Builders of small special machines, such as feeders, labellers and indexing tables, buy drives one at a time from a catalogue. A separate servo motor, amplifier and controller cost them a cabinet, shielded cables and days of wiring. They need an integrated servo drive motor: one sealed unit that bolts to the machine, takes mains and a bus cable, and turns its shaft to a commanded position. It must hold a vertical load when power fails, and stop safely when either of two stop channels opens. A small drives firm will sell it, in modest numbers and without a large investment in tools.

| Need | Target or limit |
|---|---|
| Volume | 300 a year |
| Works cost | 900 euros at most |
| Supply | 230 V single phase; separate 24 V for logic |
| Rated output | 2.0 N m at 3500 rpm, 730 W, continuous |
| Peak torque | 5.7 N m for 5 s |
| Holding torque, unpowered | 9 N m |
| Shaft position | Known within a turn at power-up; 1000 steps a turn or finer |
| Load on the shaft end | 350 N belt pull at its middle, plus a 2 kg pulley |
| Bearing life at that load and full speed | 15,000 h |
| Machine interface | 80 j6 pilot; four M6 on a 100 mm circle |
| Shaft end | 14 k6 x 30 mm, smooth |
| Bus | CANopen, M12 A-coded, in and out |
| Length behind the mounting face | 305 mm at most |
| Width and height | 105 x 185 mm at most |
| Mass | 6.5 kg at most |
| Protection | IP65 with plugs fitted |
| Surroundings | Still air up to 40 °C |

## Design

**What the shaft has to do**

At 3500 rpm the shaft turns at 366.5 rad/s, so 2.0 N m is 733 W. The peak of 5.7 N m and the holding torque of 9 N m size the joints. Belt and pulley together pull 370 N at the middle of the shaft end. That load sizes the front bearing.

**Direct drive or gearing**

A 3:1 gear would shrink the motor, but the motor would then run at 10,500 rpm, and the gear adds backlash and a second sealed housing. I drive directly. The rotor is 40 mm across and 40 mm long. At 2.0 N m the force at its rim is 100 N over 5,030 mm² of surface, or 20 kPa, which is reasonable for a magnet motor without a fan. The peak is 57 kPa.

**Where the electronics go**

The amplifier needs a box of about 92 x 166 x 91 mm. There are three places for it.

- In line, within the motor's 88 mm square, the boards have half the area and need twice the depth. The motor is 183 mm long, so the unit reaches about 365 mm and breaks the 305 mm limit.
- On top of the motor the height is 88 + 91 = 179 mm, which fits. But the link capacitors then sit over the winding. Each carries about 3 A of ripple and is rated 3.5 A at 85 °C, but only 2.1 A at 105 °C.
- Across the rear end, the box touches the motor only through an adapter. The unit is 274 mm long behind the flange.

I take the third. The connectors face the shaft, above the motor, so they add no length.

**Winding and magnets**

The stator has twelve teeth and the rotor eight poles. The magnets lie in two rows staggered by 7.5°. Cogging repeats every 15°, so the rows largely cancel. At full speed a 5.4 g magnet pulls outward with 0.0054 x 0.018 x 366.5² = 13 N. Glue and a glass bandage hold it, and the air gap is 0.5 mm.

Each tooth carries 70 turns of 0.6 mm wire, four coils in series to a phase. I estimate 0.73 N m per ampere: 2.75 A rated and 7.8 A at the peak. The line voltage at 3500 rpm is then about 218 V at its crest, below the 325 V link. The copper runs at 2.75 / 0.283 = 9.7 A/mm² and loses about 3 x 2.75² x 2.7 ohm = 61 W hot. At 100 °C in air of 40 °C the motor's sides, 0.06 m² at about 10 W/m²K, shed only some 36 W. The machine's flange must take the rest and the iron's loss; what plate the buyer has is still to be asked.

**Holding the stator in aluminium that grows**

The stack is shrunk into the housing, which carries heat better than a glued or screwed joint. The stack measures 80.1 to 80.2 mm and the bore 79.975 to 80 mm, so the interference is 0.10 to 0.225 mm. With both at 100 °C, aluminium outgrows steel by about 0.073 mm, which leaves 0.027 mm. If 0.5 MPa of pressure remains, friction of 0.15 still holds 30 N m. Cold, the tightest pair would put 0.225 / 80 x 70,000 = 197 MPa into the wall if the stack didn't give, and 6063-T6 may yield from about 170 MPa. How far it gives has to be worked out, with the pin's hole below; if too little, the stack's tolerance must narrow.

If stack and housing both reached the winding's 130 °C trip point, the loosest pair would have almost no grip left, and a hanging load would drop until the brake closed. So a 3 mm spring pin through the housing's wall stands 1.5 mm deep in a notch along the stack. The peak torque loads it with 5.7 / 0.0393 = 145 N, or about 32 MPa on its flank. Silicone and the rating plate close its hole.

**Bearings on both sides of the brake**

The front 6202 is fixed. A plate clamps its outer ring and a circlip holds its inner ring. The rear 6001 slides against a 40 N wave spring. It sits behind the brake, 129.5 mm from the front one, so the brake hub does not overhang. The front bearing takes 370 x 165 / 129.5 = 471 N. With a rating of 7.8 kN that gives about 21,500 h at 3500 rpm.

The shaft is C45. Bending at the front bearing is 13.1 N m, or 40 MPa on 15 mm. The circlip groove in front of it sees 39 MPa before its notch effect; even tripled, that is 117 MPa, against some 250 MPa that C45 bears in rotating bending. Taken as 15 mm thick throughout, the span bows under 0.03 mm, little beside the air gap.

**Brake and position sensor**

A spring-applied 9 N m brake closes when its 24 V goes. A 5 mm key drives its hub: 9 N m at 7.5 mm is 1200 N, on 7 x 1.7 mm of flank about 100 MPa, and C45 yields at over 300 MPa. An optical encoder would put electronics beside a hot motor. A one-speed resolver has none and knows its angle within a turn at once.

**Housings for 300 a year**

The cost aim rules out die casting for the large parts. A die-cast cover with a tool at perhaps 30,000 euros would carry 100 euros of tooling each in the first year. Milled from solid, it would start as a block of nearly 3 kg. I sand-cast it in A356 over a core, with 1.5° of draft, and mill its rim, pads and bosses.

The stator housing is a length of 6063 extrusion whose hollow corners take the tie screws. Front shield, rear housing and adapter are turned from 6061 bar, and the box front is milled. Tools pay for the small repeated parts: 24,000 laminations a year are stamped, and insulators and slot wedges are moulded in PBT. Film, foam and sheet parts are laser-cut.

**Keeping water out**

O-rings of 1.5 mm cord sit in 1.15 mm gaps at the housing spigots and against the box, a squeeze of 23%. Foam gaskets of 2 mm close to 1.4 mm under lid and cover. A 15 x 30 x 7 lip seal runs on its own track on the shaft.

**Mains, 24 V and the leads**

The power board lies deepest in the cover, with its module, rectifier and braking resistor on milled pads under the fins. A 1 mm polycarbonate plate parts it from the control board and steadies the capacitors. The 75 ohm resistor takes 390² / 75 = 2.0 kW for 0.1 s; the hardest stop returns about 1.7 kW, which is 2.1 kW from the shaft less some 0.4 kW lost in cold copper. Longer stops need an outer resistor.

Phase and brake leads run over the brake, under the lid and through a 20 x 9 mm sleeved slot into the box. Leads at mains potential have reinforced insulation, except the inner braking resistor's, which stay behind the plate. Either stop channel alone removes the torque and closes the brake.

**Building and opening it**

The wound stator slides into its heated housing along a peg in the hole for its pin, which then takes the peg's place. Front bearing, rotor and seal go into the shield. The housed stator, brake, rear bearing and rear housing follow, and four M4 x 100 screws tie them together. The resolver is set while its clamps are open to view, then adapter and box front close over it. The cover carries the power board, the control board and the bus card. Loops in the leads that cross to it let it open 40 mm with its plugs in.

**Check against the brief**

- Rated output: to be tested. The current density makes this the first trial. If it runs too hot on the buyer's plate, it needs a longer stack with thicker wire.
- Peak torque: to be tested up to about 900 rpm; missed above that. At full speed it takes 2.1 kW at the shaft and 0.5 kW in the copper. At 230 V and a plain rectifier's power factor of about 0.6 that is 19 A, against an 8 A filter and a 10 A fuse, neither of them in the model yet. The link also sags to about 260 V between mains crests, while the winding asks for 218 V plus 52 V across its hot copper, before its inductance. Up to what speed does the buyer need it? Full speed takes fewer turns, a larger power module and larger mains parts from the receptacle on; until that is settled, the controller cuts the driving torque with speed to stay within 8 A. That current brings in 230 x 8 x 0.6 = 1.1 kW. Less 0.5 kW in the copper and some 0.05 kW in the amplifier, it gives 5.7 N m up to about 900 rpm; at 3500 rpm 2.6 N m remains.
- Holding torque: missed once the brake is hot and worn. It is rated at 9 N m, with no reserve; stops at speed wear it and a hanging load relies on it. It must be a brake that still holds 9 N m in that state, perhaps a longer one. Its size and current have to be settled with a maker. The length limit leaves 31 mm, but shaft, rear housing and leads would have to follow.
- Position: known within a turn, met. The steps are to be tested; I expect 4096.
- Shaft load and bearing life: met for fatigue by calculation, 21,500 h at the front bearing, the more heavily loaded one. The life of its grease beside a hot winding is to be tested.
- Pilot: met. Its band is that of j6, +0.012/-0.007, which leaves 0.019 mm to turn to. A lower limit of -0.009 would be easier to turn, but would miss j6 by 0.002 mm.
- Bolt circle: met for screws from the machine's side, with nuts behind the flange. From behind no useful M6 screw goes in: its head reaches in to a radius of 45 mm, and the collar stands at 47 mm. If the buyer needs that, collar and corners must be cut back.
- Shaft end: met, 14.001 to 14.012 mm and 30 mm long.
- Supply and bus: 230 V, separate 24 V and two M12 connectors, met.
- Length: met, 274 mm. Width and height: met, 92 x 166 mm.
- Mass: 5.7 kg estimated, to be weighed. The drawn pieces come to 5.54 kg, and leads and small parts on the boards to some 0.15 kg.
- IP65, safe stop and 40 °C air: to be tested. The capacitors have only 0.5 A of ripple in hand at 85 °C, so the box's temperature must be calculated first; if it is higher, the cover needs more fins.
- Works cost: not costed; that must be done before release, with the tools spread over 300 a year. Bar and extrusion housings, the sand-cast cover and laser-cut sheet parts serve it.

**Open points**

The model that follows has neither the brake with a reserve nor the parts for peak torque at full speed.

- Release waits for the brake and the buyer's answers on peak torque, plate and screws.
- It also waits for the costing, and for the sums and tests named above, the safe stop among them.

design.py (build123d, millimetres) builds the pieces and their assembly, and ends with product, the parts list, where each made piece names the folder of its shop programs. Its other words: bodies: what moves as one, the first standing still; joins: how the copies of a body hold; joints: a tree, each at 0 in the pose drawn; cables: drawn only; order: each copy with the way it comes from, and how far; show: about six seconds of the product at work; stands: false if it is held, hung or bolted down; mounted: what a wall, door or bench holds; in_place: wound, tied or threaded where it sits; yearly: how many are made in a year; spec: the ratings, loads, sizes and flows of such a product; drives: what moves each axis; tools: tool points with their payload; tolerances: datums, sizes and fits that matter, by piece. Part 1 of 3:

FILE: design.py
"""Integrated servo drive, 90 mm frame: motor, holding brake, resolver and 230 V amplifier in one unit."""
import math

from build123d import *


# A name that ends in _AT is a station: millimetres behind the flange face.
# Places across the axis are (right, up) from the shaft, as seen from the shaft end.
AXIS_HEIGHT = 46

# Threads: pitch and tap drill, and how far the drill goes past a blind thread
PITCH = {2: 0.4, 3: 0.5, 4: 0.7, 8: 1.25, 16: 1.5}
CORE = {2: 1.6, 3: 2.5, 4: 3.3, 16: 14.5}
CLEARANCE = {2: 2.4, 3: 3.4, 4: 4.5}
RUN_OUT = {2: 1, 3: 1, 4: 1.5}
SPRING_WASHER_D, SPRING_WASHER_T = 7.6, 0.9  # M4
HEAD_BORE = 8  # counterbore for an M4 socket head
LEAD_IN = 0.5
SEAM = 0.4  # edge break where two housings meet

# Flange and shaft end: bolt circle and pilot 80 j6 of IEC 60072 FF100, shaft 14 k6 x 30
FLANGE, FLANGE_T, FLANGE_CORNERS = 90, 9, 115
BOLT_CIRCLE, BOLT_HOLE = 100, 6.5
PILOT_D, PILOT_H = 80, 3
DISH_RIM_D, DISH_D, DISH_AT = 73, 69, 1.5  # a hub with a bore chamfer of 1 seats on the shaft's shoulder, 0.7 clear of the dish
OUTPUT_D, OUTPUT_L, OUTPUT_THREAD, OUTPUT_MOUTH = 14, 30, 10, 6
PILOT_BAND = (-0.007, 0.012)  # the limits of j6
OUTPUT_SEAT_D, OUTPUT_BAND = OUTPUT_D + 0.006, (-0.005, 0.006)  # the middle and the limits of k6

# Motor body
BODY, BODY_CHAMFER = 88, 9
NECK_D, NECK_AT = 84, 15.5
COLLAR_D, COLLAR_AT = 94, 19
CORNER_D, CORNER_AT, CONE_D, CONE_AT = 106, 29.5, 114, 38
HOUSING_AT, REAR_AT, ADAPTER_AT, BOX_AT, COVER_AT, END_AT = 39, 120, 167, 183, 203, 274
TIE_CIRCLE, TIE_L, TIE_HEAD_AT = 100, 100, 130

# Spigots with O-rings 77 x 1.5
BORE_D, SPIGOT_PLAY, SPIGOT_L, SPIGOT_ROOM = 80, 0.05, 5, 0.3
SPIGOT_D = BORE_D - SPIGOT_PLAY
O_RING_D, O_RING_CORD, O_GROOVE_D, O_GROOVE_W, O_GROOVE_FROM = 77, 1.5, 77.7, 2, 1.5
O_GROOVE_H, O_LEAD, O_LEAD_L = (BORE_D - O_GROOVE_D) / 2, 0.4, 1
SHIELD_ROOM_D, BRAKE_ROOM_D, STOP_D, ADAPTER_BORE_D = 72, 74, 78, 54
VOID_IN, VOID_WALL, VOID_R = 43.5, 3, 2  # hollow corners of the extrusion, which take the tie screws

# Spring pins ISO 8752 3 x 10 clock the housings to each other and the brake to the rear housing
PIN_D, PIN_L, PIN_SEAT, PIN_HOLE, PIN_HOLE_DEPTH = 3, 10, 6, 3.2, 5
HOUSING_PIN, BRAKE_PIN_ANGLE = (16, -40), 210

# Shaft seal 15 x 30 x 7 and bearings
SEAL_D, SEAL_W, SEAL_AT, SEAL_LIP_D = 30, 7, 5, 20
SEAL_PRESS, TRACK_D, BEARING_PRESS = 0.1, 14.97, 0.01  # the bearing slides over the seal's track onto an m5 seat
FRONT_BEARING, FRONT_BEARING_AT, FRONT_SHOULDER_D = (15, 35, 11), 15, 25  # 6202
REAR_BEARING, REAR_BEARING_AT, REAR_SHOULDER_D = (12, 28, 8), 146, 22  # 6001
WAVE_OD, WAVE_ID, WAVE_T, WAVE_H, SHIM_T = 27.6, 23, 0.3, 1.4, 0.2  # the spring is 3.4 high when free
RETAINER_D, RETAINER_BORE, RETAINER_T, RETAINER_CIRCLE, RETAINER_NIP = 54, 30, 3, 43, 0.2  # the bearing stands proud by the nip
RETAINER_AT = FRONT_BEARING_AT + FRONT_BEARING[2]
RETAINER_THREAD = 8
CLIP_T, CLIP_GROOVE_D, CLIP_GROOVE_W = 1, 14.3, 1.1  # DIN 471 15 x 1

# Stator
TEETH, LAMINATIONS, LAMINATION_T, STACK_AT = 12, 80, 0.5, 54
STACK_L = LAMINATIONS * LAMINATION_T
STATOR_D, STATOR_BORE = BORE_D + 0.1, 41
STATOR_BAND, BORE_BAND = (0, 0.1), (-0.025, 0)  # limits of a shrink fit that stays tight when the housing is hot
TOOTH_W, TIP_R, TIP_ROOT, SLOT_FLOOR, SLOT_MOUTH, SLOT_R = 6, 21.6, 22.6, 35.5, 2.5, 1
PEG_CIRCLE, PEG_HOLE, PEG_D, PEG_H = 74, 2, 1.8, 2
STACK_NOTCH, STACK_PIN_L, STACK_PIN_SINK = 2, 5, 0.5  # a spring pin through the housing's wall, under the rating plate, stands in this notch
CAP_D, CAP_BORE, CAP_T, CAP_H, CAP_WALL_D, CAP_WALL, CAP_HORN_W, CAP_HORN_T, CAP_DRAFT = 77, 41.6, 2.5, 9, 73, 1.4, 5.8, 2.3, 1
CAP_ROOT, LINER_T, LINER_LIP_R, LINER_SHORT = 0.4, 0.25, 0.6, 0.2  # the liner's lips end so far short of the slot's mouth
WOUND_L = STACK_L + 2 * CAP_T
COIL_IN, COIL_OUT, COIL_GAP, COIL_TURNS, COIL_WIRE = 23.5, 34.2, 0.3, 70, 0.6
NEEDLE_LANE = 2  # stays free between two coils, for a winding needle of 1.7
WEDGE_FROM, WEDGE_W, WEDGE_T, WEDGE_WEB, WEDGE_TO, WEDGE_DRAFT = 22.8, 5.2, 0.8, 1.1, 35.1, 0.5
COIL_LEAD = (30.5, 2.5)  # radius and half spacing of a coil's two ends
RING_BOARD_D, RING_BOARD_BORE, PCB_T, COIL_HOLE = 76, 44, 1.6, 1
RING_BOARD_AT = STACK_AT + STACK_L + CAP_H
PHASE_PADS, PHASE_HOLE = [(7.9, 29.6), (-7.9, 29.6), (0, 34.8)], 1.25
PTC_D, PTC_L, PTC_R, PTC_TEETH = 3, 7, 26, (2, 3, 4)  # one sleeved bead on each phase

# Rotor
POLES, SKEW = 8, 7.5
ROTOR_SEAT_D, ROTOR_PRESS, SHAFT_COLLAR_D, SHAFT_COLLAR_L, SHAFT_WAIST_D = 20, 0.04, 24, 4, 19
ROW_L, CORE_AF = STACK_L / 2, 33
MAGNET_W, MAGNET_D, BANDAGE_D = 12.5, 39.4, 40
BALANCE_D, BALANCE_T, BALANCE_BORE = 39, 4, ROTOR_SEAT_D - 0.02  # tighter than the cores, since aluminium grows more
ROTOR_AT = STACK_AT - BALANCE_T

# Holding brake, 9 N m, and its key DIN 6885 A 5 x 5 x 12
BRAKE_D, BRAKE_L, BRAKE_BORE, BRAKE_CIRCLE, BRAKE_THREAD = 70, 34, 26, 56, 9
BRAKE_PLATE, BRAKE_DISC, BRAKE_DISC_D, BRAKE_ARMATURE, BRAKE_GAP, BRAKE_SLEEVE_CIRCLE = 3, 4, 54, 4, 0.2, 62
BRAKE_HUB_AF, BRAKE_HUB_L, BRAKE_HUB_PLAY, BRAKE_HEAD_DEPTH = 21, 14, 0.06, 6  # the disc floats on the hub's hexagon
BRAKE_CHANNEL_Y = 31.5
BRAKE_PILOT_D, BRAKE_PILOT_L, BEARING_FLOAT = BRAKE_D + 0.1, 3, 0.5
BRAKE_SEAT_AT = REAR_BEARING_AT - BEARING_FLOAT
BRAKE_AT = BRAKE_SEAT_AT - BRAKE_L
KEY_W, KEY_L, KEYWAY_DEPTH, KEY_AT = 5, 12, 3, BRAKE_AT + BRAKE_HUB_L / 2

# Resolver, size 15
RECESS_AT = ADAPTER_AT - SPIGOT_L - SPIGOT_ROOM
RESOLVER_D, RESOLVER_BODY_D, RESOLVER_L, RESOLVER_FLANGE, RESOLVER_ROTOR_D, RESOLVER_BORE = 37, 33, 16, 5, 20, 9.52
CLAMP_CIRCLE, CLAMP_THREAD, CLAMP_NIP = 43, 6.5, 0.2  # the flange stands proud of its seat by the nip
RESOLVER_AT = RECESS_AT + CLAMP_NIP - RESOLVER_FLANGE
NUT_AT, NUT_THREAD_L, NUT_RELIEF_D, NUT_RELIEF_L = RESOLVER_AT + RESOLVER_L, 11, 6.2, 2
SHAFT_END_AT = NUT_AT + NUT_THREAD_L

# Way of the leads from the winding to the box
LEAD_Y, LEAD_SLOT_W, LEAD_SLOT_H, LEAD_SLOT_R = 32.5, 20, 9, 3.5  # slot and sleeve pass the motor's connector
SLEEVE_AT, SLEEVE_L, SLEEVE_T = 154, 35, 0.5

# Lid and wiring pocket
LID_W, LID_L, LID_T, LID_R, LID_AT = 65, 31, 3, 1.5, 145.5
LID_SCREWS, LID_SINK, LID_THREAD = (59, 24), 4.5, 4
POCKET, POCKET_R, POCKET_DEPTH, LID_SEAL_W = (44, 17), 3.5, 16, 4
GASKET_T, GASKET_ROOM, GASKET_PLAY = 2, 1.4, 0.3  # closed-cell NBR foam

# Electronics box
BOX_W, BOX_H, BOX_CHAMFER, BOX_R = 92, 166, 1.5, 2
BOX_Y = BOX_H / 2 - AXIS_HEIGHT
BOX_DEPTH = COVER_AT - BOX_AT
BOX_FACE_T, BOX_WALL, BOX_INNER_R = 5, 4.5, 3.5
LAND, TONGUE_H, TONGUE_PLAY = 1.3, 1.5, 0.2
BOX_BORE_D, BOX_SPIGOT_L, BOX_SCREW_CIRCLE, BOX_THREAD = 58, 2.5, 68, 10.5
COVER_SCREWS, COVER_THREAD = (BOX_W - 14, BOX_H - 10), 10
PORT_X, UPPER_Y, LOWER_Y = 31, 96, 71
POWER_PORT, SIGNAL_PORT, SPARE_PORT = (PORT_X, UPPER_Y), (0, UPPER_Y), (-PORT_X, UPPER_Y)
BUS_IN_PORT, BUS_OUT_PORT = (-PORT_X, LOWER_Y), (PORT_X, LOWER_Y)
PORT_THREAD, SIGNAL_HOLE = 16, 18.25  # ports M16 x 1.5; the socket's barrel is M18 x 0.75
LAMPS, LAMP_HOLE = [(-19.5, 105), (-14.5, 105), (-19.5, 83)], 3
EARTH, EARTH_BOSS_D, EARTH_BOSS_H, EARTH_THREAD = (0, LOWER_Y), 11, 4, 8
INNER_EARTH, INNER_EARTH_H, INNER_EARTH_THREAD = (12, LOWER_Y), 6, 7

# Guard between the shaft's end and the leads; it also carries the motor's and the mains' connectors
GUARD_D, GUARD_T = 78, 1
GROMMET, GROMMET_D, GROMMET_NECK, GROMMET_LIP, RESOLVER_LEAD_D = (-22, 0), 9, 6, 1.5, 3
MOTOR_PLUG, MAINS_PLUG = (-6, 16), (14.5, 16)  # where the leads enter the fixed halves
STRAP_W, STRAP_T, STRAP_SLOT, STRAP_FROM = 2.5, 1, (1.6, 3.5), (3, 7)  # cable ties, and how far along each connector they lie

# Finned cover; depths count from the seam
COVER_DEPTH, DRAFT = END_AT - COVER_AT, 1.5
LIP_T, LIP_R, SPOT_DEPTH, NOTCH_R = 8.5, 2.5, 0.5, 5
BOW_Y, BOW_FLAT, BOW_ANGLE, KNEE, END_ANGLE = 33, 62, 12.5, 41, 14
CROWN_W, CROWN_DROP = 79, 14
FLOOR, FLOOR_T, FLOOR_INSET, CAST_R = 51, 4.5, 3, 2
FIN_GAPS, FIN_PITCH, FIN_TIP = 6, 12.6, 3.2
PAD_DEPTH, PAD_THREAD, BOSS_DEPTH, BOSS_D, BOSS_THREAD, BOSS_DRAFT = 46.5, 6, 37.5, 8, 7.5, 3
COVER_EARTH, COVER_EARTH_DEPTH, COVER_EARTH_THREAD = (-20.5, -2), 44, 7.5

# Electronics
MODULE, MODULE_SIZE, MODULE_SCREWS, MODULE_PAD = (5, 50), (22, 44.4, 5.4), 39.3, (26, 48)
MODULE_ROWS, MODULE_ACCESS, THERMAL_T, THERMAL_ROOM = (-11.77, 13.46), 6.5, 0.5, 0.4
MODULE_LEGS = [(0, 2.35, 5.95, 8.3, 10.65, 14.25, 16.6, 20.2, 22.55, 24.9, 28.5, 30.85, 34.45, 36.8, 39.15, 41.5),  # SDIP-25L: signal row
               (0.25, 4.95, 9.65, 14.35, 20.85, 27.35, 32.05, 36.75, 41.45)]  # and power row
MODULE_LEG_W, MODULE_LEG_HOLES = (0.8, 1.3), (1.1, 1.5)
RESISTOR, RESISTOR_SIZE, RESISTOR_SCREWS, RESISTOR_PAD = (-22, 54), (16, 50, 3), 40, (18, 48)
RECTIFIER, RECTIFIER_SIZE, RECTIFIER_HEAD, RECTIFIER_PAD = (0, 0), (22, 18.6, 3.5), 7.7, (20, 16)  # GBU; its screw is so far from its head end
RECTIFIER_ROW, RECTIFIER_PITCH, RECTIFIER_LEG_HOLE = 14, 5.08, 1.6
POSTS = [(x, y) for x in (-24, 24) for y in (16, 92)]
BOARD_SCREW, BOARD_HOLE = (0, -34), 3.2
POST_L, STUD_L, SHORT_POST_L, FOIL_T, CARD_POST_L = 20, 6, 4, 1, 12
POWER_INSET, CONTROL_INSET, CONTROL_FROM = 7.5, 6, 9
MAINS_WAY = (29.5, 73)  # corner cut from the control board and the foil
RESISTOR_WAY, EARTH_WAY, MOTOR_WAY, WAY_W = (-36, 85), (-36, COVER_EARTH[1]), (10.5, 5.5), 5  # inner ends of the notches for leads
MAINS_PADS = [(34.5, y) for y in (77, 84, 91, 98)]  # outer resistor (two), N, L
MOTOR_PADS, SENSOR_PADS = [(x, MOTOR_WAY[1]) for x in (32, 26, 20)], [(x, MOTOR_WAY[1]) for x in (13.5, 10.5)]
CARD, CARD_SIZE, CARD_POSTS = (0, 53), (56, 25), [(-14, 46), (14, 46)]
RESISTOR_PLUG, BUS_PLUGS = (-32.5, 95), [(-21, 58), (21, 58)]
SIGNAL_PLUG, RESOLVER_PLUG, BRAKE_PLUG = (6, 107), (-2, 13), (12.5, 13)
STACK_PLUG, STACK_PINS, CARD_PLUG, CARD_PINS, PIN_PITCH, SOCKET_H = (-34, 52.5), 12, (-11, 59), 3, 2.54, 8.5
LINK_CAPS, LINK_CAP_D, LINK_CAP_H, LINK_CAP_PITCH, LINK_CAP_HOLE = [(-19, -17), (19, -17)], 35, 40, 10, 2
LINK_CAP_PIN, LINK_CAP_PLAY = 6.3, 0.4
# Connector series: pitch, rows, length past the end pins, width, height of the socket and with its plug, wire cavity, the socket's floor
VH, PH, PHD = (7.92, 1, 2.5, 8.5, 9.5, 16.5, 2.6, 1.5), (2, 1, 1.95, 4.5, 6, 8, 1.4, 1.5), (2, 2, 1.95, 5, 6, 8, 1.2, 1.5)  # VH with every second pin left out
MICRO_FIT = (3, 1, 2.3, 6, 17, 23, 2.2, 9)
SHROUD, PLUG_KEY, PLUG_HOLE = 0.5, 2, 1.7
POWER_BOARD_AT = COVER_AT + BOSS_DEPTH
FOIL_AT = POWER_BOARD_AT - PCB_T - POST_L
CONTROL_BOARD_AT = FOIL_AT - FOIL_T - SHORT_POST_L
CARD_AT = CONTROL_BOARD_AT - PCB_T - CARD_POST_L
LAMP_L = 27
PLATE_SIZE, PLATE_T = (60, 36), 0.25  # rating plate

UP = (Align.CENTER, Align.CENTER, Align.MIN)
DOWN = (Align.CENTER, Align.CENTER, Align.MAX)


# ---------------------------------------------------------------- places and sketches
def polar(radius, angle):
    return radius * math.cos(math.radians(angle)), radius * math.sin(math.radians(angle))


def circle_of(diameter, count, start):
    return [polar(diameter / 2, start + 360 * k / count) for k in range(count)]


def corners_of(size, centre=(0, 0)):
    return [(centre[0] + i * size[0] / 2, centre[1] + j * size[1] / 2) for i, j in ((1, 1), (-1, 1), (-1, -1), (1, -1))]


TIE_SCREWS, BOX_SCREWS = circle_of(TIE_CIRCLE, 4, 45), circle_of(BOX_SCREW_CIRCLE, 4, 45)
RETAINER_SCREWS, CLAMP_SCREWS = circle_of(RETAINER_CIRCLE, 3, 90), circle_of(CLAMP_CIRCLE, 3, 90)
BRAKE_SCREWS, PEGS = circle_of(BRAKE_CIRCLE, 3, 30), circle_of(PEG_CIRCLE, 3, 90)
CORNER_SCREWS = corners_of(COVER_SCREWS, (0, BOX_Y))
MODULE_HOLES = [(MODULE[0], MODULE[1] + k * MODULE_SCREWS / 2) for k in (-1, 1)]
LEG_PLACES = [[(row, MODULE_LEGS[0][-1] / 2 - leg) for leg in legs] for row, legs in zip(MODULE_ROWS, MODULE_LEGS)]
RESISTOR_HOLES = [(RESISTOR[0], RESISTOR[1] + k * RESISTOR_SCREWS / 2) for k in (-1, 1)]
RECTIFIER_LEGS = [(k * RECTIFIER_PITCH / 2, RECTIFIER_ROW) for k in (3, 1, -1, -3)]
BRAKE_PIN = polar(BRAKE_CIRCLE / 2, BRAKE_PIN_ANGLE)
TIED = [(place, (ways - 1) * MICRO_FIT[0] + 2 * MICRO_FIT[2], along) for place, ways, along in zip((MOTOR_PLUG, MAINS_PLUG), (5, 4), STRAP_FROM)]
BODY_CORNERS = [(i * a, j * b) for i, j in ((1, 1), (-1, 1), (-1, -1), (1, -1))
                for a, b in [(BODY / 2, BODY / 2 - BODY_CHAMFER), (BODY / 2 - BODY_CHAMFER, BODY / 2)][::i * j]]


def half_section(points):
    """Sketch to revolve about Z, from (diameter, z) points."""
    with BuildSketch(Plane.XZ) as section:
        Polygon(*[(d / 2, z) for d, z in points], align=None)
    return section.sketch


def tapped_hole(size, depth):
    """Blind thread at the current locations, with its tap drill running on."""
    Hole(size / 2, depth)
    Hole(CORE[size] / 2, depth + RUN_OUT[size])


def spigot(shoulder, way):
    """(diameter, z) points of a spigot with its O-ring groove, from the shoulder to the tip."""
    return [(d, shoulder + way * z) for d, z in (
        (SPIGOT_D, 0), (SPIGOT_D, O_GROOVE_FROM), (O_GROOVE_D, O_GROOVE_FROM), (O_GROOVE_D, O_GROOVE_FROM + O_GROOVE_W),
        (SPIGOT_D, O_GROOVE_FROM + O_GROOVE_W), (SPIGOT_D, SPIGOT_L - LEAD_IN), (SPIGOT_D - 2 * LEAD_IN, SPIGOT_L))]


def body_outline():
    with BuildSketch() as outline:
        Polygon(*BODY_CORNERS, align=None)
    return outline.sketch


def lead_opening(bore):
    """A bore with the notch for the motor leads."""
    with BuildSketch() as opening:
        Circle(bore / 2)
        RectangleRounded(LEAD_SLOT_W, LEAD_Y + LEAD_SLOT_H / 2, LEAD_SLOT_R, align=(Align.CENTER, Align.MIN))
    return opening.sketch


def edge_notch(place, wide=WAY_W):
    """A round-ended notch from that place out through the nearer side."""
    with BuildSketch() as notch:
        SlotCenterPoint((place[0] + math.copysign(BOX_W / 4, place[0]), place[1]), place, wide)
    return notch.sketch


def box_outline(inset, radius=None):
    """The line that runs so far inside the box's wall, and inside its corner screws."""
    radius = radius or BOX_INNER_R + BOX_WALL - inset
    with BuildSketch() as outline:
        with Locations((0, BOX_Y)):
            Rectangle(BOX_W - 2 * (inset + radius), BOX_H - 2 * (inset + radius))
        with Locations(*CORNER_SCREWS):
            Circle(NOTCH_R + inset + radius, mode=Mode.SUBTRACT)
        offset(amount=radius)
    return outline.sketch


# ---------------------------------------------------------------- motor housings; z is the station
SHIELD_NOSE = [(PILOT_D - 2 * LEAD_IN, -PILOT_H), (PILOT_D, LEAD_IN - PILOT_H), (PILOT_D, 0), (FLANGE_CORNERS, 0), (FLANGE_CORNERS, FLANGE_T)]
SHIELD_NECK = [(NECK_D, FLANGE_T), (NECK_D, NECK_AT), (COLLAR_D, COLLAR_AT), (COLLAR_D, CORNER_AT), (CORNER_D, CORNER_AT), (CONE_D, CONE_AT), (CONE_D, HOUSING_AT)]
SHIELD_INSIDE = [(SHIELD_ROOM_D, HOUSING_AT + SPIGOT_L), (SHIELD_ROOM_D, RETAINER_AT - RETAINER_NIP), (FRONT_BEARING[1] + 2 * LEAD_IN, RETAINER_AT - RETAINER_NIP),
                 (FRONT_BEARING[1], RETAINER_AT - RETAINER_NIP - LEAD_IN), (FRONT_BEARING[1], FRONT_BEARING_AT), (FRONT_SHOULDER_D, FRONT_BEARING_AT)]
SHIELD_DISH = [(DISH_RIM_D, -PILOT_H), (DISH_D, DISH_AT), (SEAL_D + 2 * O_LEAD, DISH_AT), (SEAL_D, DISH_AT + O_LEAD_L), (SEAL_D, SEAL_AT + SEAL_W), (FRONT_SHOULDER_D, SEAL_AT + SEAL_W)]


def make_front_shield():
    with BuildPart() as shield:
        with BuildSketch(Plane.XY.offset(-PILOT_H)):
            Rectangle(FLANGE, FLANGE)
        extrude(amount=PILOT_H + FLANGE_T)
        extrude(Plane.XY.offset(FLANGE_T) * body_outline(), amount=HOUSING_AT + SPIGOT_L - FLANGE_T)
        revolve(half_section(SHIELD_NOSE + SHIELD_NECK + spigot(HOUSING_AT, 1) + SHIELD_INSIDE + SHIELD_DISH[::-1]), Axis.Z, mode=Mode.INTERSECT)
        for at in (0, HOUSING_AT):
            chamfer(shield.faces().filter_by(Plane.XY).filter_by_position(Axis.Z, at - 0.1, at + 0.1)[0].outer_wire().edges(), SEAM)
        with Locations(Plane.XY.offset(FLANGE_T)), Locations(*circle_of(BOLT_CIRCLE, 4, 45)):
            Cylinder(BOLT_HOLE / 2, FLANGE_T, align=DOWN, mode=Mode.SUBTRACT)
        with Locations(Plane.XY.offset(HOUSING_AT)), Locations(*TIE_SCREWS):
            Cylinder(2, HOUSING_AT - CORNER_AT, align=DOWN, mode=Mode.SUBTRACT)  # M4, through
        with Locations(Plane.XY.offset(RETAINER_AT - RETAINER_NIP)), Locations(*RETAINER_SCREWS):
            tapped_hole(3, RETAINER_THREAD)
        with Locations((*HOUSING_PIN, HOUSING_AT)):
            Hole(PIN_HOLE / 2, PIN_HOLE_DEPTH)
    return shield.part


def corner_void():
    """One hollow corner of the stator housing's extrusion."""
    with BuildSketch() as void:
        add(body_outline())
        offset(amount=-VOID_WALL, kind=Kind.INTERSECTION)
        Circle(VOID_IN, mode=Mode.SUBTRACT)
        Rectangle(BODY, BODY, align=(Align.MIN, Align.MIN), mode=Mode.INTERSECT)
        offset(amount=-VOID_R)
        offset(amount=VOID_R)
    return void.sketch


HOUSING_FRONT_BORE = [(BORE_D + 2 * O_LEAD, HOUSING_AT), (BORE_D, HOUSING_AT + O_LEAD_L), (BORE_D, STACK_AT + STACK_L), (STOP_D, STACK_AT + STACK_L)]
HOUSING_REAR_BORE = [(BORE_D + 2 * O_LEAD, REAR_AT), (BORE_D, REAR_AT - O_LEAD_L), (BORE_D, REAR_AT - SPIGOT_L - 1), (STOP_D, REAR_AT - SPIGOT_L - 1)]


def make_stator_housing():
    with BuildPart() as housing:
        with BuildSketch(Plane.XY.offset(HOUSING_AT)):
            add(body_outline())
            with PolarLocations(0, 4):
                add(corner_void(), mode=Mode.SUBTRACT)
        extrude(amount=REAR_AT - HOUSING_AT)
        revolve(half_section([(0, HOUSING_AT), *HOUSING_FRONT_BORE, *HOUSING_REAR_BORE[::-1], (0, REAR_AT)]), Axis.Z, mode=Mode.SUBTRACT)
        with Locations(Plane(origin=(-BODY / 2, 0, STACK_AT + STACK_L / 2), x_dir=(0, 0, 1), z_dir=(-1, 0, 0))):
            Cylinder(PIN_D / 2, STACK_PIN_L, align=DOWN, mode=Mode.SUBTRACT)  # for the stack's pin
        with Locations(*[(*HOUSING_PIN, at) for at in (HOUSING_AT, REAR_AT)]):
            Hole(PIN_D / 2, PIN_SEAT)
    return housing.part


WAVE_AT = REAR_BEARING_AT + REAR_BEARING[2]
SHIM_AT, BRAKE_PILOT_AT = WAVE_AT + WAVE_H, BRAKE_SEAT_AT - BRAKE_PILOT_L
REAR_FRONT_BORE = [(BRAKE_ROOM_D, REAR_AT - SPIGOT_L), (BRAKE_ROOM_D, BRAKE_PILOT_AT), (BRAKE_PILOT_D + 2 * LEAD_IN, BRAKE_PILOT_AT), (BRAKE_PILOT_D, BRAKE_PILOT_AT + LEAD_IN),
                   (BRAKE_PILOT_D, BRAKE_SEAT_AT), (REAR_BEARING[1] + 2 * LEAD_IN, BRAKE_SEAT_AT), (REAR_BEARING[1] + 0.02, BRAKE_SEAT_AT + LEAD_IN),
                   (REAR_BEARING[1] + 0.02, SHIM_AT + SHIM_T), (REAR_SHOULDER_D, SHIM_AT + SHIM_T)]
REAR_BACK_BORE = [(BORE_D + 2 * O_LEAD, ADAPTER_AT), (BORE_D, ADAPTER_AT - O_LEAD_L), (BORE_D, RECESS_AT), (RESOLVER_D + 2 * LEAD_IN, RECESS_AT),
                  (RESOLVER_D, RECESS_AT - LEAD_IN), (RESOLVER_D, RESOLVER_AT), (REAR_SHOULDER_D, RESOLVER_AT)]
LID_PLANE = Plane(origin=(0, BODY / 2, LID_AT), x_dir=(1, 0, 0), z_dir=(0, 1, 0))


def make_rear_housing():
    with BuildPart() as housing:
        extrude(Plane.XY.offset(REAR_AT) * body_outline(), amount=ADAPTER_AT - REAR_AT)
        chamfer(housing.edges().filter_by(Plane.XY), SEAM)
        revolve(half_section([(0, REAR_AT), *spigot(REAR_AT, -1), (0, REAR_AT - SPIGOT_L)]), Axis.Z)
        revolve(half_section([(0, REAR_AT - SPIGOT_L), *REAR_FRONT_BORE, *REAR_BACK_BORE[::-1], (0, ADAPTER_AT)]), Axis.Z, mode=Mode.SUBTRACT)
        with Locations(Plane.XY.offset(ADAPTER_AT)), Locations(*TIE_SCREWS):
            CounterBoreHole(CLEARANCE[4] / 2, HEAD_BORE / 2, ADAPTER_AT - TIE_HEAD_AT)
        with Locations(Plane.XY.offset(RECESS_AT)):
            with Locations(*BRAKE_SCREWS):
                CounterBoreHole(CLEARANCE[4] / 2, HEAD_BORE / 2, BRAKE_HEAD_DEPTH, RECESS_AT - BRAKE_SEAT_AT)
            with Locations(*BOX_SCREWS):
                tapped_hole(4, BOX_THREAD)
            with Locations(*CLAMP_SCREWS):
                tapped_hole(3, CLAMP_THREAD)
        with Locations((*HOUSING_PIN, REAR_AT)):
            Hole(PIN_HOLE / 2, PIN_HOLE_DEPTH)
        with Locations((*BRAKE_PIN, BRAKE_SEAT_AT)):
            Hole(PIN_D / 2, PIN_SEAT)
        with BuildSketch(Plane.XY.offset(RECESS_AT)):  # lead slot into the wiring pocket
            with Locations((0, LEAD_Y)):
                RectangleRounded(LEAD_SLOT_W, LEAD_SLOT_H, LEAD_SLOT_R)
        extrude(amount=LID_AT + POCKET[1] / 2 - POCKET_R - RECESS_AT, mode=Mode.SUBTRACT)
        with BuildSketch(LID_PLANE):  # wiring pocket
            RectangleRounded(*POCKET, POCKET_R)
        extrude(amount=-POCKET_DEPTH, mode=Mode.SUBTRACT)
        with BuildSketch(LID_PLANE):  # recess for the lid's gasket
            RectangleRounded(POCKET[0] + 2 * LID_SEAL_W, POCKET[1] + 2 * LID_SEAL_W, POCKET_R + LID_SEAL_W)
        extrude(amount=-GASKET_ROOM, mode=Mode.SUBTRACT)
        with Locations(LID_PLANE), Locations(*corners_of(LID_SCREWS)):
            tapped_hole(2, LID_THREAD)
    return housing.part


TAIL_D = BOX_BORE_D - SPIGOT_PLAY
ADAPTER_TAIL = [(TAIL_D, BOX_AT), (TAIL_D, BOX_AT + BOX_SPIGOT_L - LEAD_IN), (TAIL_D - 2 * LEAD_IN, BOX_AT + BOX_SPIGOT_L)]


def make_adapter():
    with BuildPart() as adapter:
        extrude(Plane.XY.offset(ADAPTER_AT) * body_outline(), amount=BOX_AT - ADAPTER_AT)
        chamfer(adapter.edges().group_by(Axis.Z)[0], SEAM)
        revolve(half_section([(0, ADAPTER_AT - SPIGOT_L), *spigot(ADAPTER_AT, -1)[::-1], *ADAPTER_TAIL, (0, BOX_AT + BOX_SPIGOT_L)]), Axis.Z)
        extrude(Plane.XY.offset(RECESS_AT) * lead_opening(ADAPTER_BORE_D), amount=COVER_AT - RECESS_AT, mode=Mode.SUBTRACT)
        with Locations(Plane.XY.offset(BOX_AT + BOX_SPIGOT_L)), Locations(*BOX_SCREWS):
            Hole(CLEARANCE[4] / 2)
    return adapter.part


def make_lid():
    with BuildPart() as lid:
        with BuildSketch():
            RectangleRounded(LID_W, LID_L, LID_R)
        extrude(amount=LID_T)
        with Locations(Plane.XY.offset(LID_T)), Locations(*corners_of(LID_SCREWS)):
            CounterSinkHole(CLEARANCE[2] / 2, LID_SINK / 2, counter_sink_angle=90)
    return lid.part


def make_lid_gasket():
    with BuildPart() as gasket:
        with BuildSketch():
            RectangleRounded(*POCKET, POCKET_R)
            offset(amount=LID_SEAL_W - GASKET_PLAY)
            RectangleRounded(*POCKET, POCKET_R, mode=Mode.SUBTRACT)
        extrude(amount=GASKET_T)
    return gasket.part


def make_bearing_retainer():
    with BuildPart() as retainer:
        with BuildSketch():
            Circle(RETAINER_D / 2)
            Circle(RETAINER_BORE / 2, mode=Mode.SUBTRACT)
            with Locations(*RETAINER_SCREWS):
                Circle(CLEARANCE[3] / 2, mode=Mode.SUBTRACT)
        extrude(amount=RETAINER_T)
    return retainer.part


def make_rating_plate():
    with BuildPart() as plate:
        with BuildSketch():
            RectangleRounded(*PLATE_SIZE, 2)
        extrude(amount=PLATE_T)
    return plate.part


# ---------------------------------------------------------------- stator
HALF_PITCH = math.radians(180 / TEETH)


def tooth_side(radius):
    """Point on a tooth's flank, so far out along the tooth, for the slot that lies on +x."""
    return (radius * math.cos(HALF_PITCH) + TOOTH_W / 2 * math.sin(HALF_PITCH), radius * math.sin(HALF_PITCH) - TOOTH_W / 2 * math.cos(HALF_PITCH))


SLOT_CORNER = tooth_side((SLOT_FLOOR - TOOTH_W / 2 * math.sin(HALF_PITCH)) / math.cos(HALF_PITCH))
SLOT_SIDE = [(STATOR_BORE / 2 - 1, SLOT_MOUTH / 2), (TIP_R, SLOT_MOUTH / 2), tooth_side(TIP_ROOT), SLOT_CORNER]


def slot_outline():
    with BuildSketch() as slot:
        Polygon(*[(x, -y) for x, y in SLOT_SIDE], *SLOT_SIDE[::-1], align=None)
        fillet(slot.vertices().group_by(Axis.X)[-1], SLOT_R)
    return slot.sketch


def make_lamination():
    with BuildPart() as lamination:
        with BuildSketch():
            Circle(STATOR_D / 2)
            Circle(STATOR_BORE / 2, mode=Mode.SUBTRACT)
            with PolarLocations(0, TEETH, 180 / TEETH):
                add(slot_outline(), mode=Mode.SUBTRACT)
            with Locations(*PEGS):
                Circle(PEG_HOLE / 2, mode=Mode.SUBTRACT)  # for the stacking pins and the insulators' pegs
            with Locations((-STATOR_D / 2, 0)):  # behind a tooth
                Rectangle(2 * STACK_NOTCH, PIN_HOLE, mode=Mode.SUBTRACT)
        extrude(amount=LAMINATION_T)
    return lamination.part


def make_end_insulator():
    taper = 2 * (CAP_H - CAP_T) * math.tan(math.radians(CAP_DRAFT))
    with BuildPart() as cap:
        with BuildSketch():
            Circle(CAP_D / 2)
            Circle(CAP_BORE / 2, mode=Mode.SUBTRACT)
            with PolarLocations(0, TEETH, 180 / TEETH):
                add(slot_outline(), mode=Mode.SUBTRACT)
        extrude(amount=CAP_T)
        wall_d = CAP_WALL_D + 2 * CAP_WALL
        revolve(half_section([(CAP_WALL_D, CAP_T), (wall_d, CAP_T), (wall_d - taper, CAP_H), (CAP_WALL_D + taper, CAP_H)]), Axis.Z)
        feet = cap.edges().filter_by(GeomType.CIRCLE).filter_by_position(Axis.Z, CAP_T, CAP_T)
        fillet([edge for edge in feet if CAP_WALL_D - 0.1 < 2 * edge.radius < wall_d + 0.1], CAP_ROOT)
        with BuildSketch(Plane.XY.offset(CAP_T)):  # horns that keep the wire out of the bore
            with PolarLocations(CAP_BORE / 2 + 0.1, TEETH):
                Rectangle(CAP_HORN_T, CAP_HORN_W, align=(Align.MIN, Align.CENTER))
        extrude(amount=CAP_H - CAP_T - 2, taper=CAP_DRAFT)
        with Locations(*PEGS):
            Cone(PEG_D / 2 - 0.1, PEG_D / 2, PEG_H, align=DOWN)
    return cap.part


LINER_SIDE = [tuple(Vector(SLOT_SIDE[1]) + (Vector(SLOT_SIDE[2]) - Vector(SLOT_SIDE[1])).normalized() * LINER_SHORT)[:2], *SLOT_SIDE[2:]]


def make_slot_liner():
    """Lines floor and flanks, and turns in under both tooth tips."""
    with BuildPart() as liner:
        with BuildSketch():
            with BuildLine() as back:
                Polyline(*[(x, -y) for x, y in LINER_SIDE], *LINER_SIDE[::-1])
                fillet(back.vertices().group_by(Axis.X)[-1], SLOT_R)
                fillet(back.vertices().group_by(Axis.X)[1], LINER_LIP_R)
                offset(amount=LINER_T, side=Side.LEFT)
            make_face()
        extrude(amount=WOUND_L)
    return liner.part


def make_slot_wedge():
    """Its head shuts the slot over the liner's lips, and its web parts the two phases."""
    head, slope = WEDGE_FROM + WEDGE_T, math.tan(math.radians(WEDGE_DRAFT))
    with BuildPart() as wedge:
        with BuildSketch(Plane.YZ.offset(WEDGE_FROM)):
            Rectangle(WEDGE_W, WOUND_L)
        extrude(amount=WEDGE_T)
        for radius, shrink in ((head, 0), (WEDGE_TO, 2 * (WEDGE_TO - head) * slope)):
            with BuildSketch(Plane.YZ.offset(radius)):
                Rectangle(WEDGE_WEB - shrink, WOUND_L - 8 * shrink)
        loft()
    return wedge.part


def coil_build(radius):
    """How thick the wire lies on a tooth's flank, so far out along the tooth."""
    return radius * math.tan(HALF_PITCH) - NEEDLE_LANE / 2 / math.cos(HALF_PITCH) - TOOTH_W / 2 - COIL_GAP


def make_coil():
    """The turns round the tooth that lies on +x; z = 0 is the middle of the stack."""
    window = (TOOTH_W + 2 * COIL_GAP, WOUND_L)
    with BuildPart() as coil:
        for radius in (COIL_IN, COIL_OUT):
            build = coil_build(radius)
            with BuildSketch(Plane.YZ.offset(radius)):
                RectangleRounded(window[0] + 2 * build, window[1] + 2 * build, build)
        loft()
        with BuildSketch(Plane.YZ):
            Rectangle(*window)
        extrude(amount=BORE_D, mode=Mode.SUBTRACT)
        with Locations(*[(COIL_LEAD[0], side * COIL_LEAD[1], STACK_L / 2 + CAP_T + 2) for side in (-1, 1)]):
            Cylinder(COIL_HOLE / 2 - 0.05, CAP_H - CAP_T + PCB_T - 1.2, align=UP)  # tinned ends
    return coil.part


COIL_PADS = [[polar(math.hypot(*COIL_LEAD), 360 * k / TEETH + side * math.degrees(math.atan2(COIL_LEAD[1], COIL_LEAD[0]))) for side in (-1, 1)] for k in range(TEETH)]


def make_winding_board():
    with BuildPart() as board:
        with BuildSketch():
            Circle(RING_BOARD_D / 2)
            Circle(RING_BOARD_BORE / 2, mode=Mode.SUBTRACT)
            with Locations(*[pad for pair in COIL_PADS for pad in pair]):
                Circle(COIL_HOLE / 2, mode=Mode.SUBTRACT)
            with Locations(*PHASE_PADS):
                Circle(PHASE_HOLE / 2, mode=Mode.SUBTRACT)
        extrude(amount=PCB_T)
    return board.part


def make_ptc():
    with BuildPart() as ptc:
        with BuildSketch():
            SlotOverall(PTC_L, PTC_D, rotation=90)
        extrude(amount=PTC_D)
    return ptc.part


# ---------------------------------------------------------------- rotor
SEAT_D = ROTOR_SEAT_D + ROTOR_PRESS
SHAFT_STEPS = [  # diameter, and the station at which it ends
    (OUTPUT_SEAT_D, 0), (TRACK_D, FRONT_BEARING_AT - CLIP_GROOVE_W), (FRONT_BEARING[0] + BEARING_PRESS, RETAINER_AT),
    (ROTOR_SEAT_D, ROTOR_AT - SHAFT_COLLAR_L), (SHAFT_COLLAR_D, ROTOR_AT),
    (SEAT_D, STACK_AT + STACK_L + BALANCE_T + 1), (SHAFT_WAIST_D, BRAKE_AT), (FRONT_BEARING[0], REAR_BEARING_AT),
    (REAR_BEARING[0] + BEARING_PRESS, RESOLVER_AT), (RESOLVER_BORE - 0.02, NUT_AT - NUT_RELIEF_L), (8, SHAFT_END_AT)]
CLIP_GROOVES = [FRONT_BEARING_AT - CLIP_GROOVE_W, BRAKE_AT + BRAKE_HUB_L]
SHAFT_EDGE, TAIL_CENTRE = 0.3, 3


def shaft_profile(steps):
    """(diameter, station) points along the shaft, with each step's outer edge broken."""
    points = [(steps[0][0] - 2 * LEAD_IN, -OUTPUT_L), (steps[0][0], LEAD_IN - OUTPUT_L)]
    for (d, at), (after, _) in zip(steps, steps[1:]):
        if after > d:
            points += [(d, at), *[(after - 2 * SHAFT_EDGE, at)] * (after - d > 2 * SHAFT_EDGE), (after, at + SHAFT_EDGE)]
        else:
            points += [(d, at - SHAFT_EDGE), (d - 2 * SHAFT_EDGE, at), (after, at)]
    return points + [(steps[-1][0], SHAFT_END_AT - 1), (steps[-1][0] - 2, SHAFT_END_AT)]


def make_shaft():
    centre = math.tan(math.radians(60)) / 2  # depth of a 60 degree centre for each mm across
    with BuildPart() as shaft:
        revolve(half_section([(0, OUTPUT_MOUTH * centre - OUTPUT_L), (OUTPUT_MOUTH, -OUTPUT_L), *shaft_profile(SHAFT_STEPS),
                              (TAIL_CENTRE, SHAFT_END_AT), (0, SHAFT_END_AT - TAIL_CENTRE * centre)]), Axis.Z)
        for at, width, floor in [*[(at, CLIP_GROOVE_W, CLIP_GROOVE_D) for at in CLIP_GROOVES], (NUT_AT - NUT_RELIEF_L, NUT_RELIEF_L, NUT_RELIEF_D)]:
            revolve(half_section([(floor, at), (SHAFT_COLLAR_D, at), (SHAFT_COLLAR_D, at + width), (floor, at + width)]), Axis.Z, mode=Mode.SUBTRACT)
        with Locations(Plane.YX.offset(OUTPUT_L)):
            tapped_hole(4, OUTPUT_THREAD)  # DIN 332 centre thread
        with BuildSketch(Plane(origin=(0, FRONT_BEARING[0] / 2 - KEYWAY_DEPTH, KEY_AT), x_dir=(0, 0, 1), z_dir=(0, 1, 0))):
            SlotOverall(KEY_L, KEY_W)
        extrude(amount=KEY_W, mode=Mode.SUBTRACT)
    return shaft.part


def rotor_bore(bore, length):
    wide = bore + 2 * LEAD_IN
    return [(wide, 0), (bore, LEAD_IN), (bore, length - LEAD_IN), (wide, length)]


def make_rotor_core():
    with BuildPart() as core:
        with BuildSketch():
            RegularPolygon(CORE_AF / 2, POLES, major_radius=False, rotation=180 / POLES)
        extrude(amount=ROW_L)
        revolve(half_section([(0, 0), *rotor_bore(ROTOR_SEAT_D, ROW_L), (0, ROW_L)]), Axis.Z, mode=Mode.SUBTRACT)
    return core.part


def make_balancing_ring():
    with BuildPart() as ring:
        revolve(half_section([(BALANCE_D, 0), *rotor_bore(BALANCE_BORE, BALANCE_T), (BALANCE_D, BALANCE_T)]), Axis.Z)
    return ring.part


def make_magnet():
    with BuildPart() as magnet:
        with BuildSketch():
            Circle(MAGNET_D / 2)
            with Locations((CORE_AF / 2, 0)):
                Rectangle(MAGNET_D, MAGNET_W, align=(Align.MIN, Align.CENTER), mode=Mode.INTERSECT)
        extrude(amount=ROW_L)
    return magnet.part


def make_ring(bore, outside, length):
    with BuildPart() as ring:
        Cylinder(outside / 2, length, align=UP)
        Hole(bore / 2)
    return ring.part


# ---------------------------------------------------------------- box front; its face is z = 0, and z points to the shaft end
REBATE = TONGUE_H + GASKET_ROOM
THREADED_PORTS = [POWER_PORT, SPARE_PORT, BUS_IN_PORT, BUS_OUT_PORT]


def earth_island():
    with BuildSketch() as island:
        SlotCenterPoint(((EARTH[0] + INNER_EARTH[0]) / 2, LOWER_Y), INNER_EARTH, EARTH_BOSS_D)
    return island.sketch


def make_box_front():
    with BuildPart() as front:
        with BuildSketch():
            with Locations((0, BOX_Y)):
                RectangleRounded(BOX_W, BOX_H, BOX_R)
        extrude(amount=-BOX_DEPTH)
        chamfer(front.edges().group_by(Axis.Z)[-1], BOX_CHAMFER)
        chamfer(front.edges().group_by(Axis.Z)[0], SEAM)
        rim = Plane.XY.offset(-BOX_DEPTH)
        extrude(rim * box_outline(BOX_WALL), amount=BOX_DEPTH - BOX_FACE_T, dir=(0, 0, 1), mode=Mode.SUBTRACT)
        extrude(rim * box_outline(LAND), amount=REBATE, dir=(0, 0, 1), mode=Mode.SUBTRACT)
        extrude(Plane.XY.offset(-BOX_FACE_T) * earth_island(), amount=INNER_EARTH_H, dir=(0, 0, -1))
        with Locations(EARTH):
            Cylinder(EARTH_BOSS_D / 2, EARTH_BOSS_H, align=UP)
        with BuildSketch():  # groove for the O-ring against the adapter
            Circle(O_RING_D / 2 + O_GROOVE_W)
            Circle(O_RING_D / 2, mode=Mode.SUBTRACT)
        extrude(amount=-O_GROOVE_H, mode=Mode.SUBTRACT)
        extrude(lead_opening(BOX_BORE_D), amount=BOX_FACE_T, dir=(0, 0, -1), mode=Mode.SUBTRACT)
        for places, size in ((BOX_SCREWS, CLEARANCE[4]), (LAMPS, LAMP_HOLE), ([SIGNAL_PORT], SIGNAL_HOLE), (THREADED_PORTS, PORT_THREAD)):
            with Locations(*places):
                Hole(size / 2, BOX_FACE_T)
        with Locations((*EARTH, EARTH_BOSS_H)):
            tapped_hole(4, EARTH_THREAD)
        with Locations(Location((*INNER_EARTH, -BOX_FACE_T - INNER_EARTH_H), (180, 0, 0))):
            tapped_hole(4, INNER_EARTH_THREAD)
        with Locations(*[Location((x, y, -BOX_DEPTH), (180, 0, 0)) for x, y in CORNER_SCREWS]):
            tapped_hole(4, COVER_THREAD)
    return front.part


def make_shaft_guard():
    with BuildPart() as guard:
        with BuildSketch():
            Circle(GUARD_D / 2)
            with Locations((0, LEAD_Y - LEAD_SLOT_H / 2 - 0.5)):
                RectangleRounded(LEAD_SLOT_W + 1, GUARD_D, LEAD_SLOT_R, align=(Align.CENTER, Align.MIN), mode=Mode.SUBTRACT)
            add(edge_notch(GROMMET, GROMMET_NECK), mode=Mode.SUBTRACT)
            with Locations(*BOX_SCREWS):
                Circle(CLEARANCE[4] / 2, mode=Mode.SUBTRACT)
            for (x, y), wide, along in TIED:
                with Locations((x, y - along)), GridLocations(wide + STRAP_T, 0, 2, 1):
                    RectangleRounded(*STRAP_SLOT, 0.3, mode=Mode.SUBTRACT)
        extrude(amount=GUARD_T)
    return guard.part

def make_box_gasket():
    with BuildPart() as gasket:
        with BuildSketch():
            add(box_outline(LAND + TONGUE_PLAY))
            add(box_outline(BOX_WALL), mode=Mode.SUBTRACT)
        extrude(amount=GASKET_T)
    return gasket.part


# ---------------------------------------------------------------- cover; the seam is z = 0, and z points to the rear, so x is mirrored
SLOPE = math.tan(math.radians(DRAFT))
COVER_PADS = [((-x, y), size) for (x, y), size in ((MODULE, MODULE_PAD), (RESISTOR, RESISTOR_PAD), (RECTIFIER, RECTIFIER_PAD))]
COVER_BOSSES = [*POSTS, BOARD_SCREW]
PAD_HOLES = [(-x, y) for x, y in (*MODULE_HOLES, *RESISTOR_HOLES, RECTIFIER)]
EARTH_BOSS = (-COVER_EARTH[0], COVER_EARTH[1])


def cover_room(stock=0):
    """The hollow of the cover, with so much stock on rim, pads and bosses."""
    rim, flare = -TONGUE_H - stock, math.tan(math.radians(BOSS_DRAFT))
    with BuildPart() as room:
        for depth, inset in ((rim, 0), (KNEE, 0), (FLOOR, FLOOR_INSET)):
            with BuildSketch(Plane.XY.offset(depth)):
                add(box_outline(BOX_WALL + depth * SLOPE + inset, BOX_INNER_R))
        loft(ruled=True)
        with BuildSketch(Plane.XY.offset(BOSS_DEPTH - stock)):  # the lowest boss runs into the wall
            SlotCenterPoint((BOARD_SCREW[0], BOARD_SCREW[1] - BOSS_D), BOARD_SCREW, BOSS_D - 2 * stock * flare)
        extrude(amount=FLOOR - BOSS_DEPTH + stock, taper=-BOSS_DRAFT, mode=Mode.SUBTRACT)
        fillet([edge for edge in room.edges(Select.LAST) if edge.center().Y < BOARD_SCREW[1] - 1 and edge.bounding_box().size.Z > 1], CAST_R)
        fillet(room.edges().group_by(Axis.Z)[-1], CAST_R)
        for place, size in COVER_PADS:
            with BuildSketch(Plane.XY.offset(PAD_DEPTH - stock)), Locations(place):
                RectangleRounded(size[0] - stock * 0.1, size[1] - stock * 0.1, 4)
            extrude(amount=FLOOR - PAD_DEPTH + stock, taper=-BOSS_DRAFT, mode=Mode.SUBTRACT)
        for places, depth in ((POSTS, BOSS_DEPTH), ([EARTH_BOSS], COVER_EARTH_DEPTH)):
            with Locations(*[(x, y, depth - stock) for x, y in places]):
                Cone(BOSS_D / 2 - stock * flare, BOSS_D / 2 + (FLOOR - depth) * flare, FLOOR - depth + stock, align=UP, mode=Mode.SUBTRACT)
        floor = room.faces().sort_by(Axis.Z)[-1]
        fillet([edge for wire in floor.inner_wires() for edge in wire.edges()], CAST_R)
    return room.part


def cover_outside(stock=0):
    """The cover before it is hollowed, with so much stock on its rim."""
    rim = -TONGUE_H - stock
    with BuildPart() as roof:  # the bowed back, which falls away to both sides
        side = BOX_W / 2 - (COVER_DEPTH - CROWN_DROP) * SLOPE
        shoulder = CROWN_DROP * (BOX_W - CROWN_W + 2) / (2 * side - CROWN_W)
        for x, drop in ((-BOX_W / 2 - 1, shoulder), (-CROWN_W / 2, 0), (CROWN_W / 2, 0), (BOX_W / 2 + 1, shoulder)):
            top = COVER_DEPTH - drop
            end = top - (BOX_H - BOW_FLAT / 2) * math.tan(math.radians(BOW_ANGLE))
            with BuildSketch(Plane.YZ.offset(x)), Locations((BOW_Y, 0)):
                Polygon((-BOX_H, rim), (BOX_H, rim), (BOX_H, end), (BOW_FLAT / 2, top), (-BOW_FLAT / 2, top), (-BOX_H, end), align=None)
        loft(ruled=True)
        knee, lean = BOX_H / 2 - KNEE * SLOPE, math.tan(math.radians(END_ANGLE))
        with BuildSketch(Plane.YZ), Locations((BOX_Y, 0)):
            low, high = knee + (KNEE - rim) * lean, knee - (COVER_DEPTH - KNEE) * lean
            Polygon((-low, rim), (low, rim), (high, COVER_DEPTH), (-high, COVER_DEPTH), align=None)
        extrude(amount=BOX_W, both=True, mode=Mode.INTERSECT)

    with BuildPart() as lip:
        with BuildSketch(Plane.XY.offset(rim)), Locations((0, BOX_Y)):
            RectangleRounded(BOX_W - 2 * rim * SLOPE, BOX_H - 2 * rim * SLOPE, LIP_R + 0.5)
        extrude(amount=LIP_T - rim, taper=DRAFT)
        fillet(lip.edges().group_by(Axis.Z)[-1], LIP_R)

    with BuildPart() as cover:
        with BuildSketch(Plane.XY.offset(rim)):
            with Locations((0, BOX_Y)):
                Rectangle(BOX_W - 2 * rim * SLOPE, BOX_H - 2 * rim * SLOPE)
            for x, y in CORNER_SCREWS:  # notches that let a key reach the corner screws
                with Locations((x + math.copysign(BOX_W / 8, x), y + math.copysign(BOX_W / 8, y - BOX_Y))):
                    RectangleRounded(BOX_W / 4 + 2 * NOTCH_R, BOX_W / 4 + 2 * NOTCH_R, NOTCH_R, mode=Mode.SUBTRACT)
        extrude(amount=COVER_DEPTH - rim, taper=DRAFT)
        add(roof.part, mode=Mode.INTERSECT)
        add(lip.part)
        root, mouth = FLOOR + FLOOR_T, FIN_PITCH - FIN_TIP
        with BuildSketch(Plane.XZ) as gaps:
            with Locations(*[((k - (FIN_GAPS - 1) / 2) * FIN_PITCH, 0) for k in range(FIN_GAPS)]):
                foot = mouth / 2 - (COVER_DEPTH - root) * SLOPE
                Polygon((-foot, root), (foot, root), (mouth / 2, COVER_DEPTH), (-mouth / 2, COVER_DEPTH), align=None)
            fillet(gaps.vertices().group_by(Axis.Y)[0], CAST_R)
        extrude(amount=BOX_H, both=True, mode=Mode.SUBTRACT)
    return cover.part


def make_cover():
    with BuildPart() as cover:
        add(cover_outside())
        add(cover_room(), mode=Mode.SUBTRACT)
        with BuildSketch():  # the land round the tongue
            with Locations((0, BOX_Y)):
                Rectangle(BOX_W + 2, BOX_H + 2)
            add(box_outline(LAND + TONGUE_PLAY), mode=Mode.SUBTRACT)
        extrude(amount=TONGUE_H, dir=(0, 0, -1), mode=Mode.SUBTRACT)
        with Locations(Plane.XY.offset(LIP_T)), Locations(*CORNER_SCREWS):
            CounterBoreHole(CLEARANCE[4] / 2, HEAD_BORE / 2, SPOT_DEPTH, LIP_T)
        with Locations(*[Location((x, y, BOSS_DEPTH), (180, 0, 0)) for x, y in COVER_BOSSES]):
            tapped_hole(3, BOSS_THREAD)
        with Locations(*[Location((x, y, PAD_DEPTH), (180, 0, 0)) for x, y in PAD_HOLES]):
            tapped_hole(3, PAD_THREAD)
        with Locations(Location((*EARTH_BOSS, COVER_EARTH_DEPTH), (180, 0, 0))):
            tapped_hole(4, COVER_EARTH_THREAD)
    return cover.part


# ---------------------------------------------------------------- boards and what lies between them; z points to the shaft end
def make_power_board():
    with BuildPart() as board:
        with BuildSketch():
            add(box_outline(POWER_INSET, 2))
            add([edge_notch(RESISTOR_WAY), edge_notch(EARTH_WAY)], mode=Mode.SUBTRACT)
            with Locations(*COVER_BOSSES):
                Circle(BOARD_HOLE / 2, mode=Mode.SUBTRACT)
            with Locations(*MODULE_HOLES, RECTIFIER):
                Circle(MODULE_ACCESS / 2, mode=Mode.SUBTRACT)
            for places, hole in zip(LEG_PLACES, MODULE_LEG_HOLES):
                with Locations(MODULE), Locations(*places):
                    Circle(hole / 2, mode=Mode.SUBTRACT)
            with Locations(*LINK_CAPS), GridLocations(LINK_CAP_PITCH, 0, 2, 1):
                Circle(LINK_CAP_HOLE / 2, mode=Mode.SUBTRACT)
            with Locations(*RECTIFIER_LEGS):
                Circle(RECTIFIER_LEG_HOLE / 2, mode=Mode.SUBTRACT)
            with Locations(*MAINS_PADS, *MOTOR_PADS):
                Circle(PHASE_HOLE / 2, mode=Mode.SUBTRACT)
            with Locations(*SENSOR_PADS):
                Circle(COIL_HOLE / 2, mode=Mode.SUBTRACT)
            with Locations(RESISTOR_PLUG), GridLocations(0, VH[0], 1, 2):
                Circle(PLUG_HOLE / 2, mode=Mode.SUBTRACT)
        extrude(amount=PCB_T)
    return board.part


def upper_outline():
    """What the control board and the foil share."""
    with BuildSketch() as outline:
        add(box_outline(CONTROL_INSET, 2))
        with Locations(MAINS_WAY):
            RectangleRounded(BOX_W, BOX_H, 2, align=(Align.MIN, Align.MIN), mode=Mode.SUBTRACT)
        with Locations(*POSTS):
            Circle(BOARD_HOLE / 2, mode=Mode.SUBTRACT)
    return outline.sketch


def make_control_board():
    with BuildPart() as board:
        with BuildSketch():
            add(upper_outline())
            with Locations((0, CONTROL_FROM)):
                Rectangle(BOX_W, BOX_H, align=(Align.CENTER, Align.MAX), mode=Mode.SUBTRACT)
            with Locations(*CARD_POSTS):
                Circle(BOARD_HOLE / 2, mode=Mode.SUBTRACT)
        extrude(amount=PCB_T)
    return board.part


def make_bus_card():
    with BuildPart() as card:
        with BuildSketch():
            with Locations(CARD):
                RectangleRounded(*CARD_SIZE, 2)
            with Locations(*CARD_POSTS):
                Circle(BOARD_HOLE / 2, mode=Mode.SUBTRACT)
        extrude(amount=PCB_T)
    return card.part


def make_insulating_foil():
    """Covers the power board, and holds the link capacitors at half their height."""
    with BuildPart() as foil:
        with BuildSketch():
            add(upper_outline())
            add([edge_notch(MOTOR_WAY), edge_notch(EARTH_WAY)], mode=Mode.SUBTRACT)
            with Locations(*LINK_CAPS):
                Circle((LINK_CAP_D + LINK_CAP_PLAY) / 2, mode=Mode.SUBTRACT)
            with Locations((STACK_PLUG[0] - 5, STACK_PLUG[1])):
                RectangleRounded(18, STACK_PINS * PIN_PITCH + 3, 2, mode=Mode.SUBTRACT)
        extrude(amount=FOIL_T)
    return foil.part


def make_thermal_pad():
    with BuildPart() as pad:
        with BuildSketch():
            RectangleRounded(*MODULE_PAD, 4)
            with Locations((0, -MODULE_SCREWS / 2), (0, MODULE_SCREWS / 2)):
                Circle(BOARD_HOLE / 2, mode=Mode.SUBTRACT)
        extrude(amount=THERMAL_T)
    return pad.part


# ---------------------------------------------------------------- bought parts
def make_socket_screw(size, length):
    """ISO 4762."""
    head, key = {3: (5.5, 2.5), 4: (7, 3)}[size]
    with BuildPart() as screw:
        revolve(half_section([(0, -length), (0.78 * size, -length), (size, 0.12 * size - length), (size, 0), (head, 0), (head, 0.9 * size), (0.9 * head, size), (0, size)]), Axis.Z)
        with BuildSketch(Plane.XY.offset(size)):
            RegularPolygon(key / 2, 6, major_radius=False)
        extrude(amount=-0.55 * size, mode=Mode.SUBTRACT)
    return screw.part


def make_pan_screw(size, length):
    """ISO 7045."""
    head, high = {3: (5.6, 2.4), 4: (8, 3.1)}[size]
    with BuildPart() as screw:
        revolve(half_section([(0, -length), (0.78 * size, -length), (size, 0.12 * size - length), (size, 0), (head, 0), (head, high), (0, high)]), Axis.Z)
        fillet(screw.edges().group_by(Axis.Z)[-1], 0.5 * high)
        with BuildSketch(Plane.XY.offset(high)):
            Rectangle(size, 0.22 * size)
            Rectangle(0.22 * size, size)
        extrude(amount=-0.55 * high, mode=Mode.SUBTRACT)
    return screw.part


def make_lid_screw():
    """ISO 10642 M2 x 6."""
    with BuildPart() as screw:
        revolve(half_section([(0, -6), (1.6, -6), (2, -5.8), (2, -1.24), (4.48, 0), (0, 0)]), Axis.Z)
        with BuildSketch():
            RegularPolygon(0.65, 6, major_radius=False)
        extrude(amount=-0.9, mode=Mode.SUBTRACT)
    return screw.part
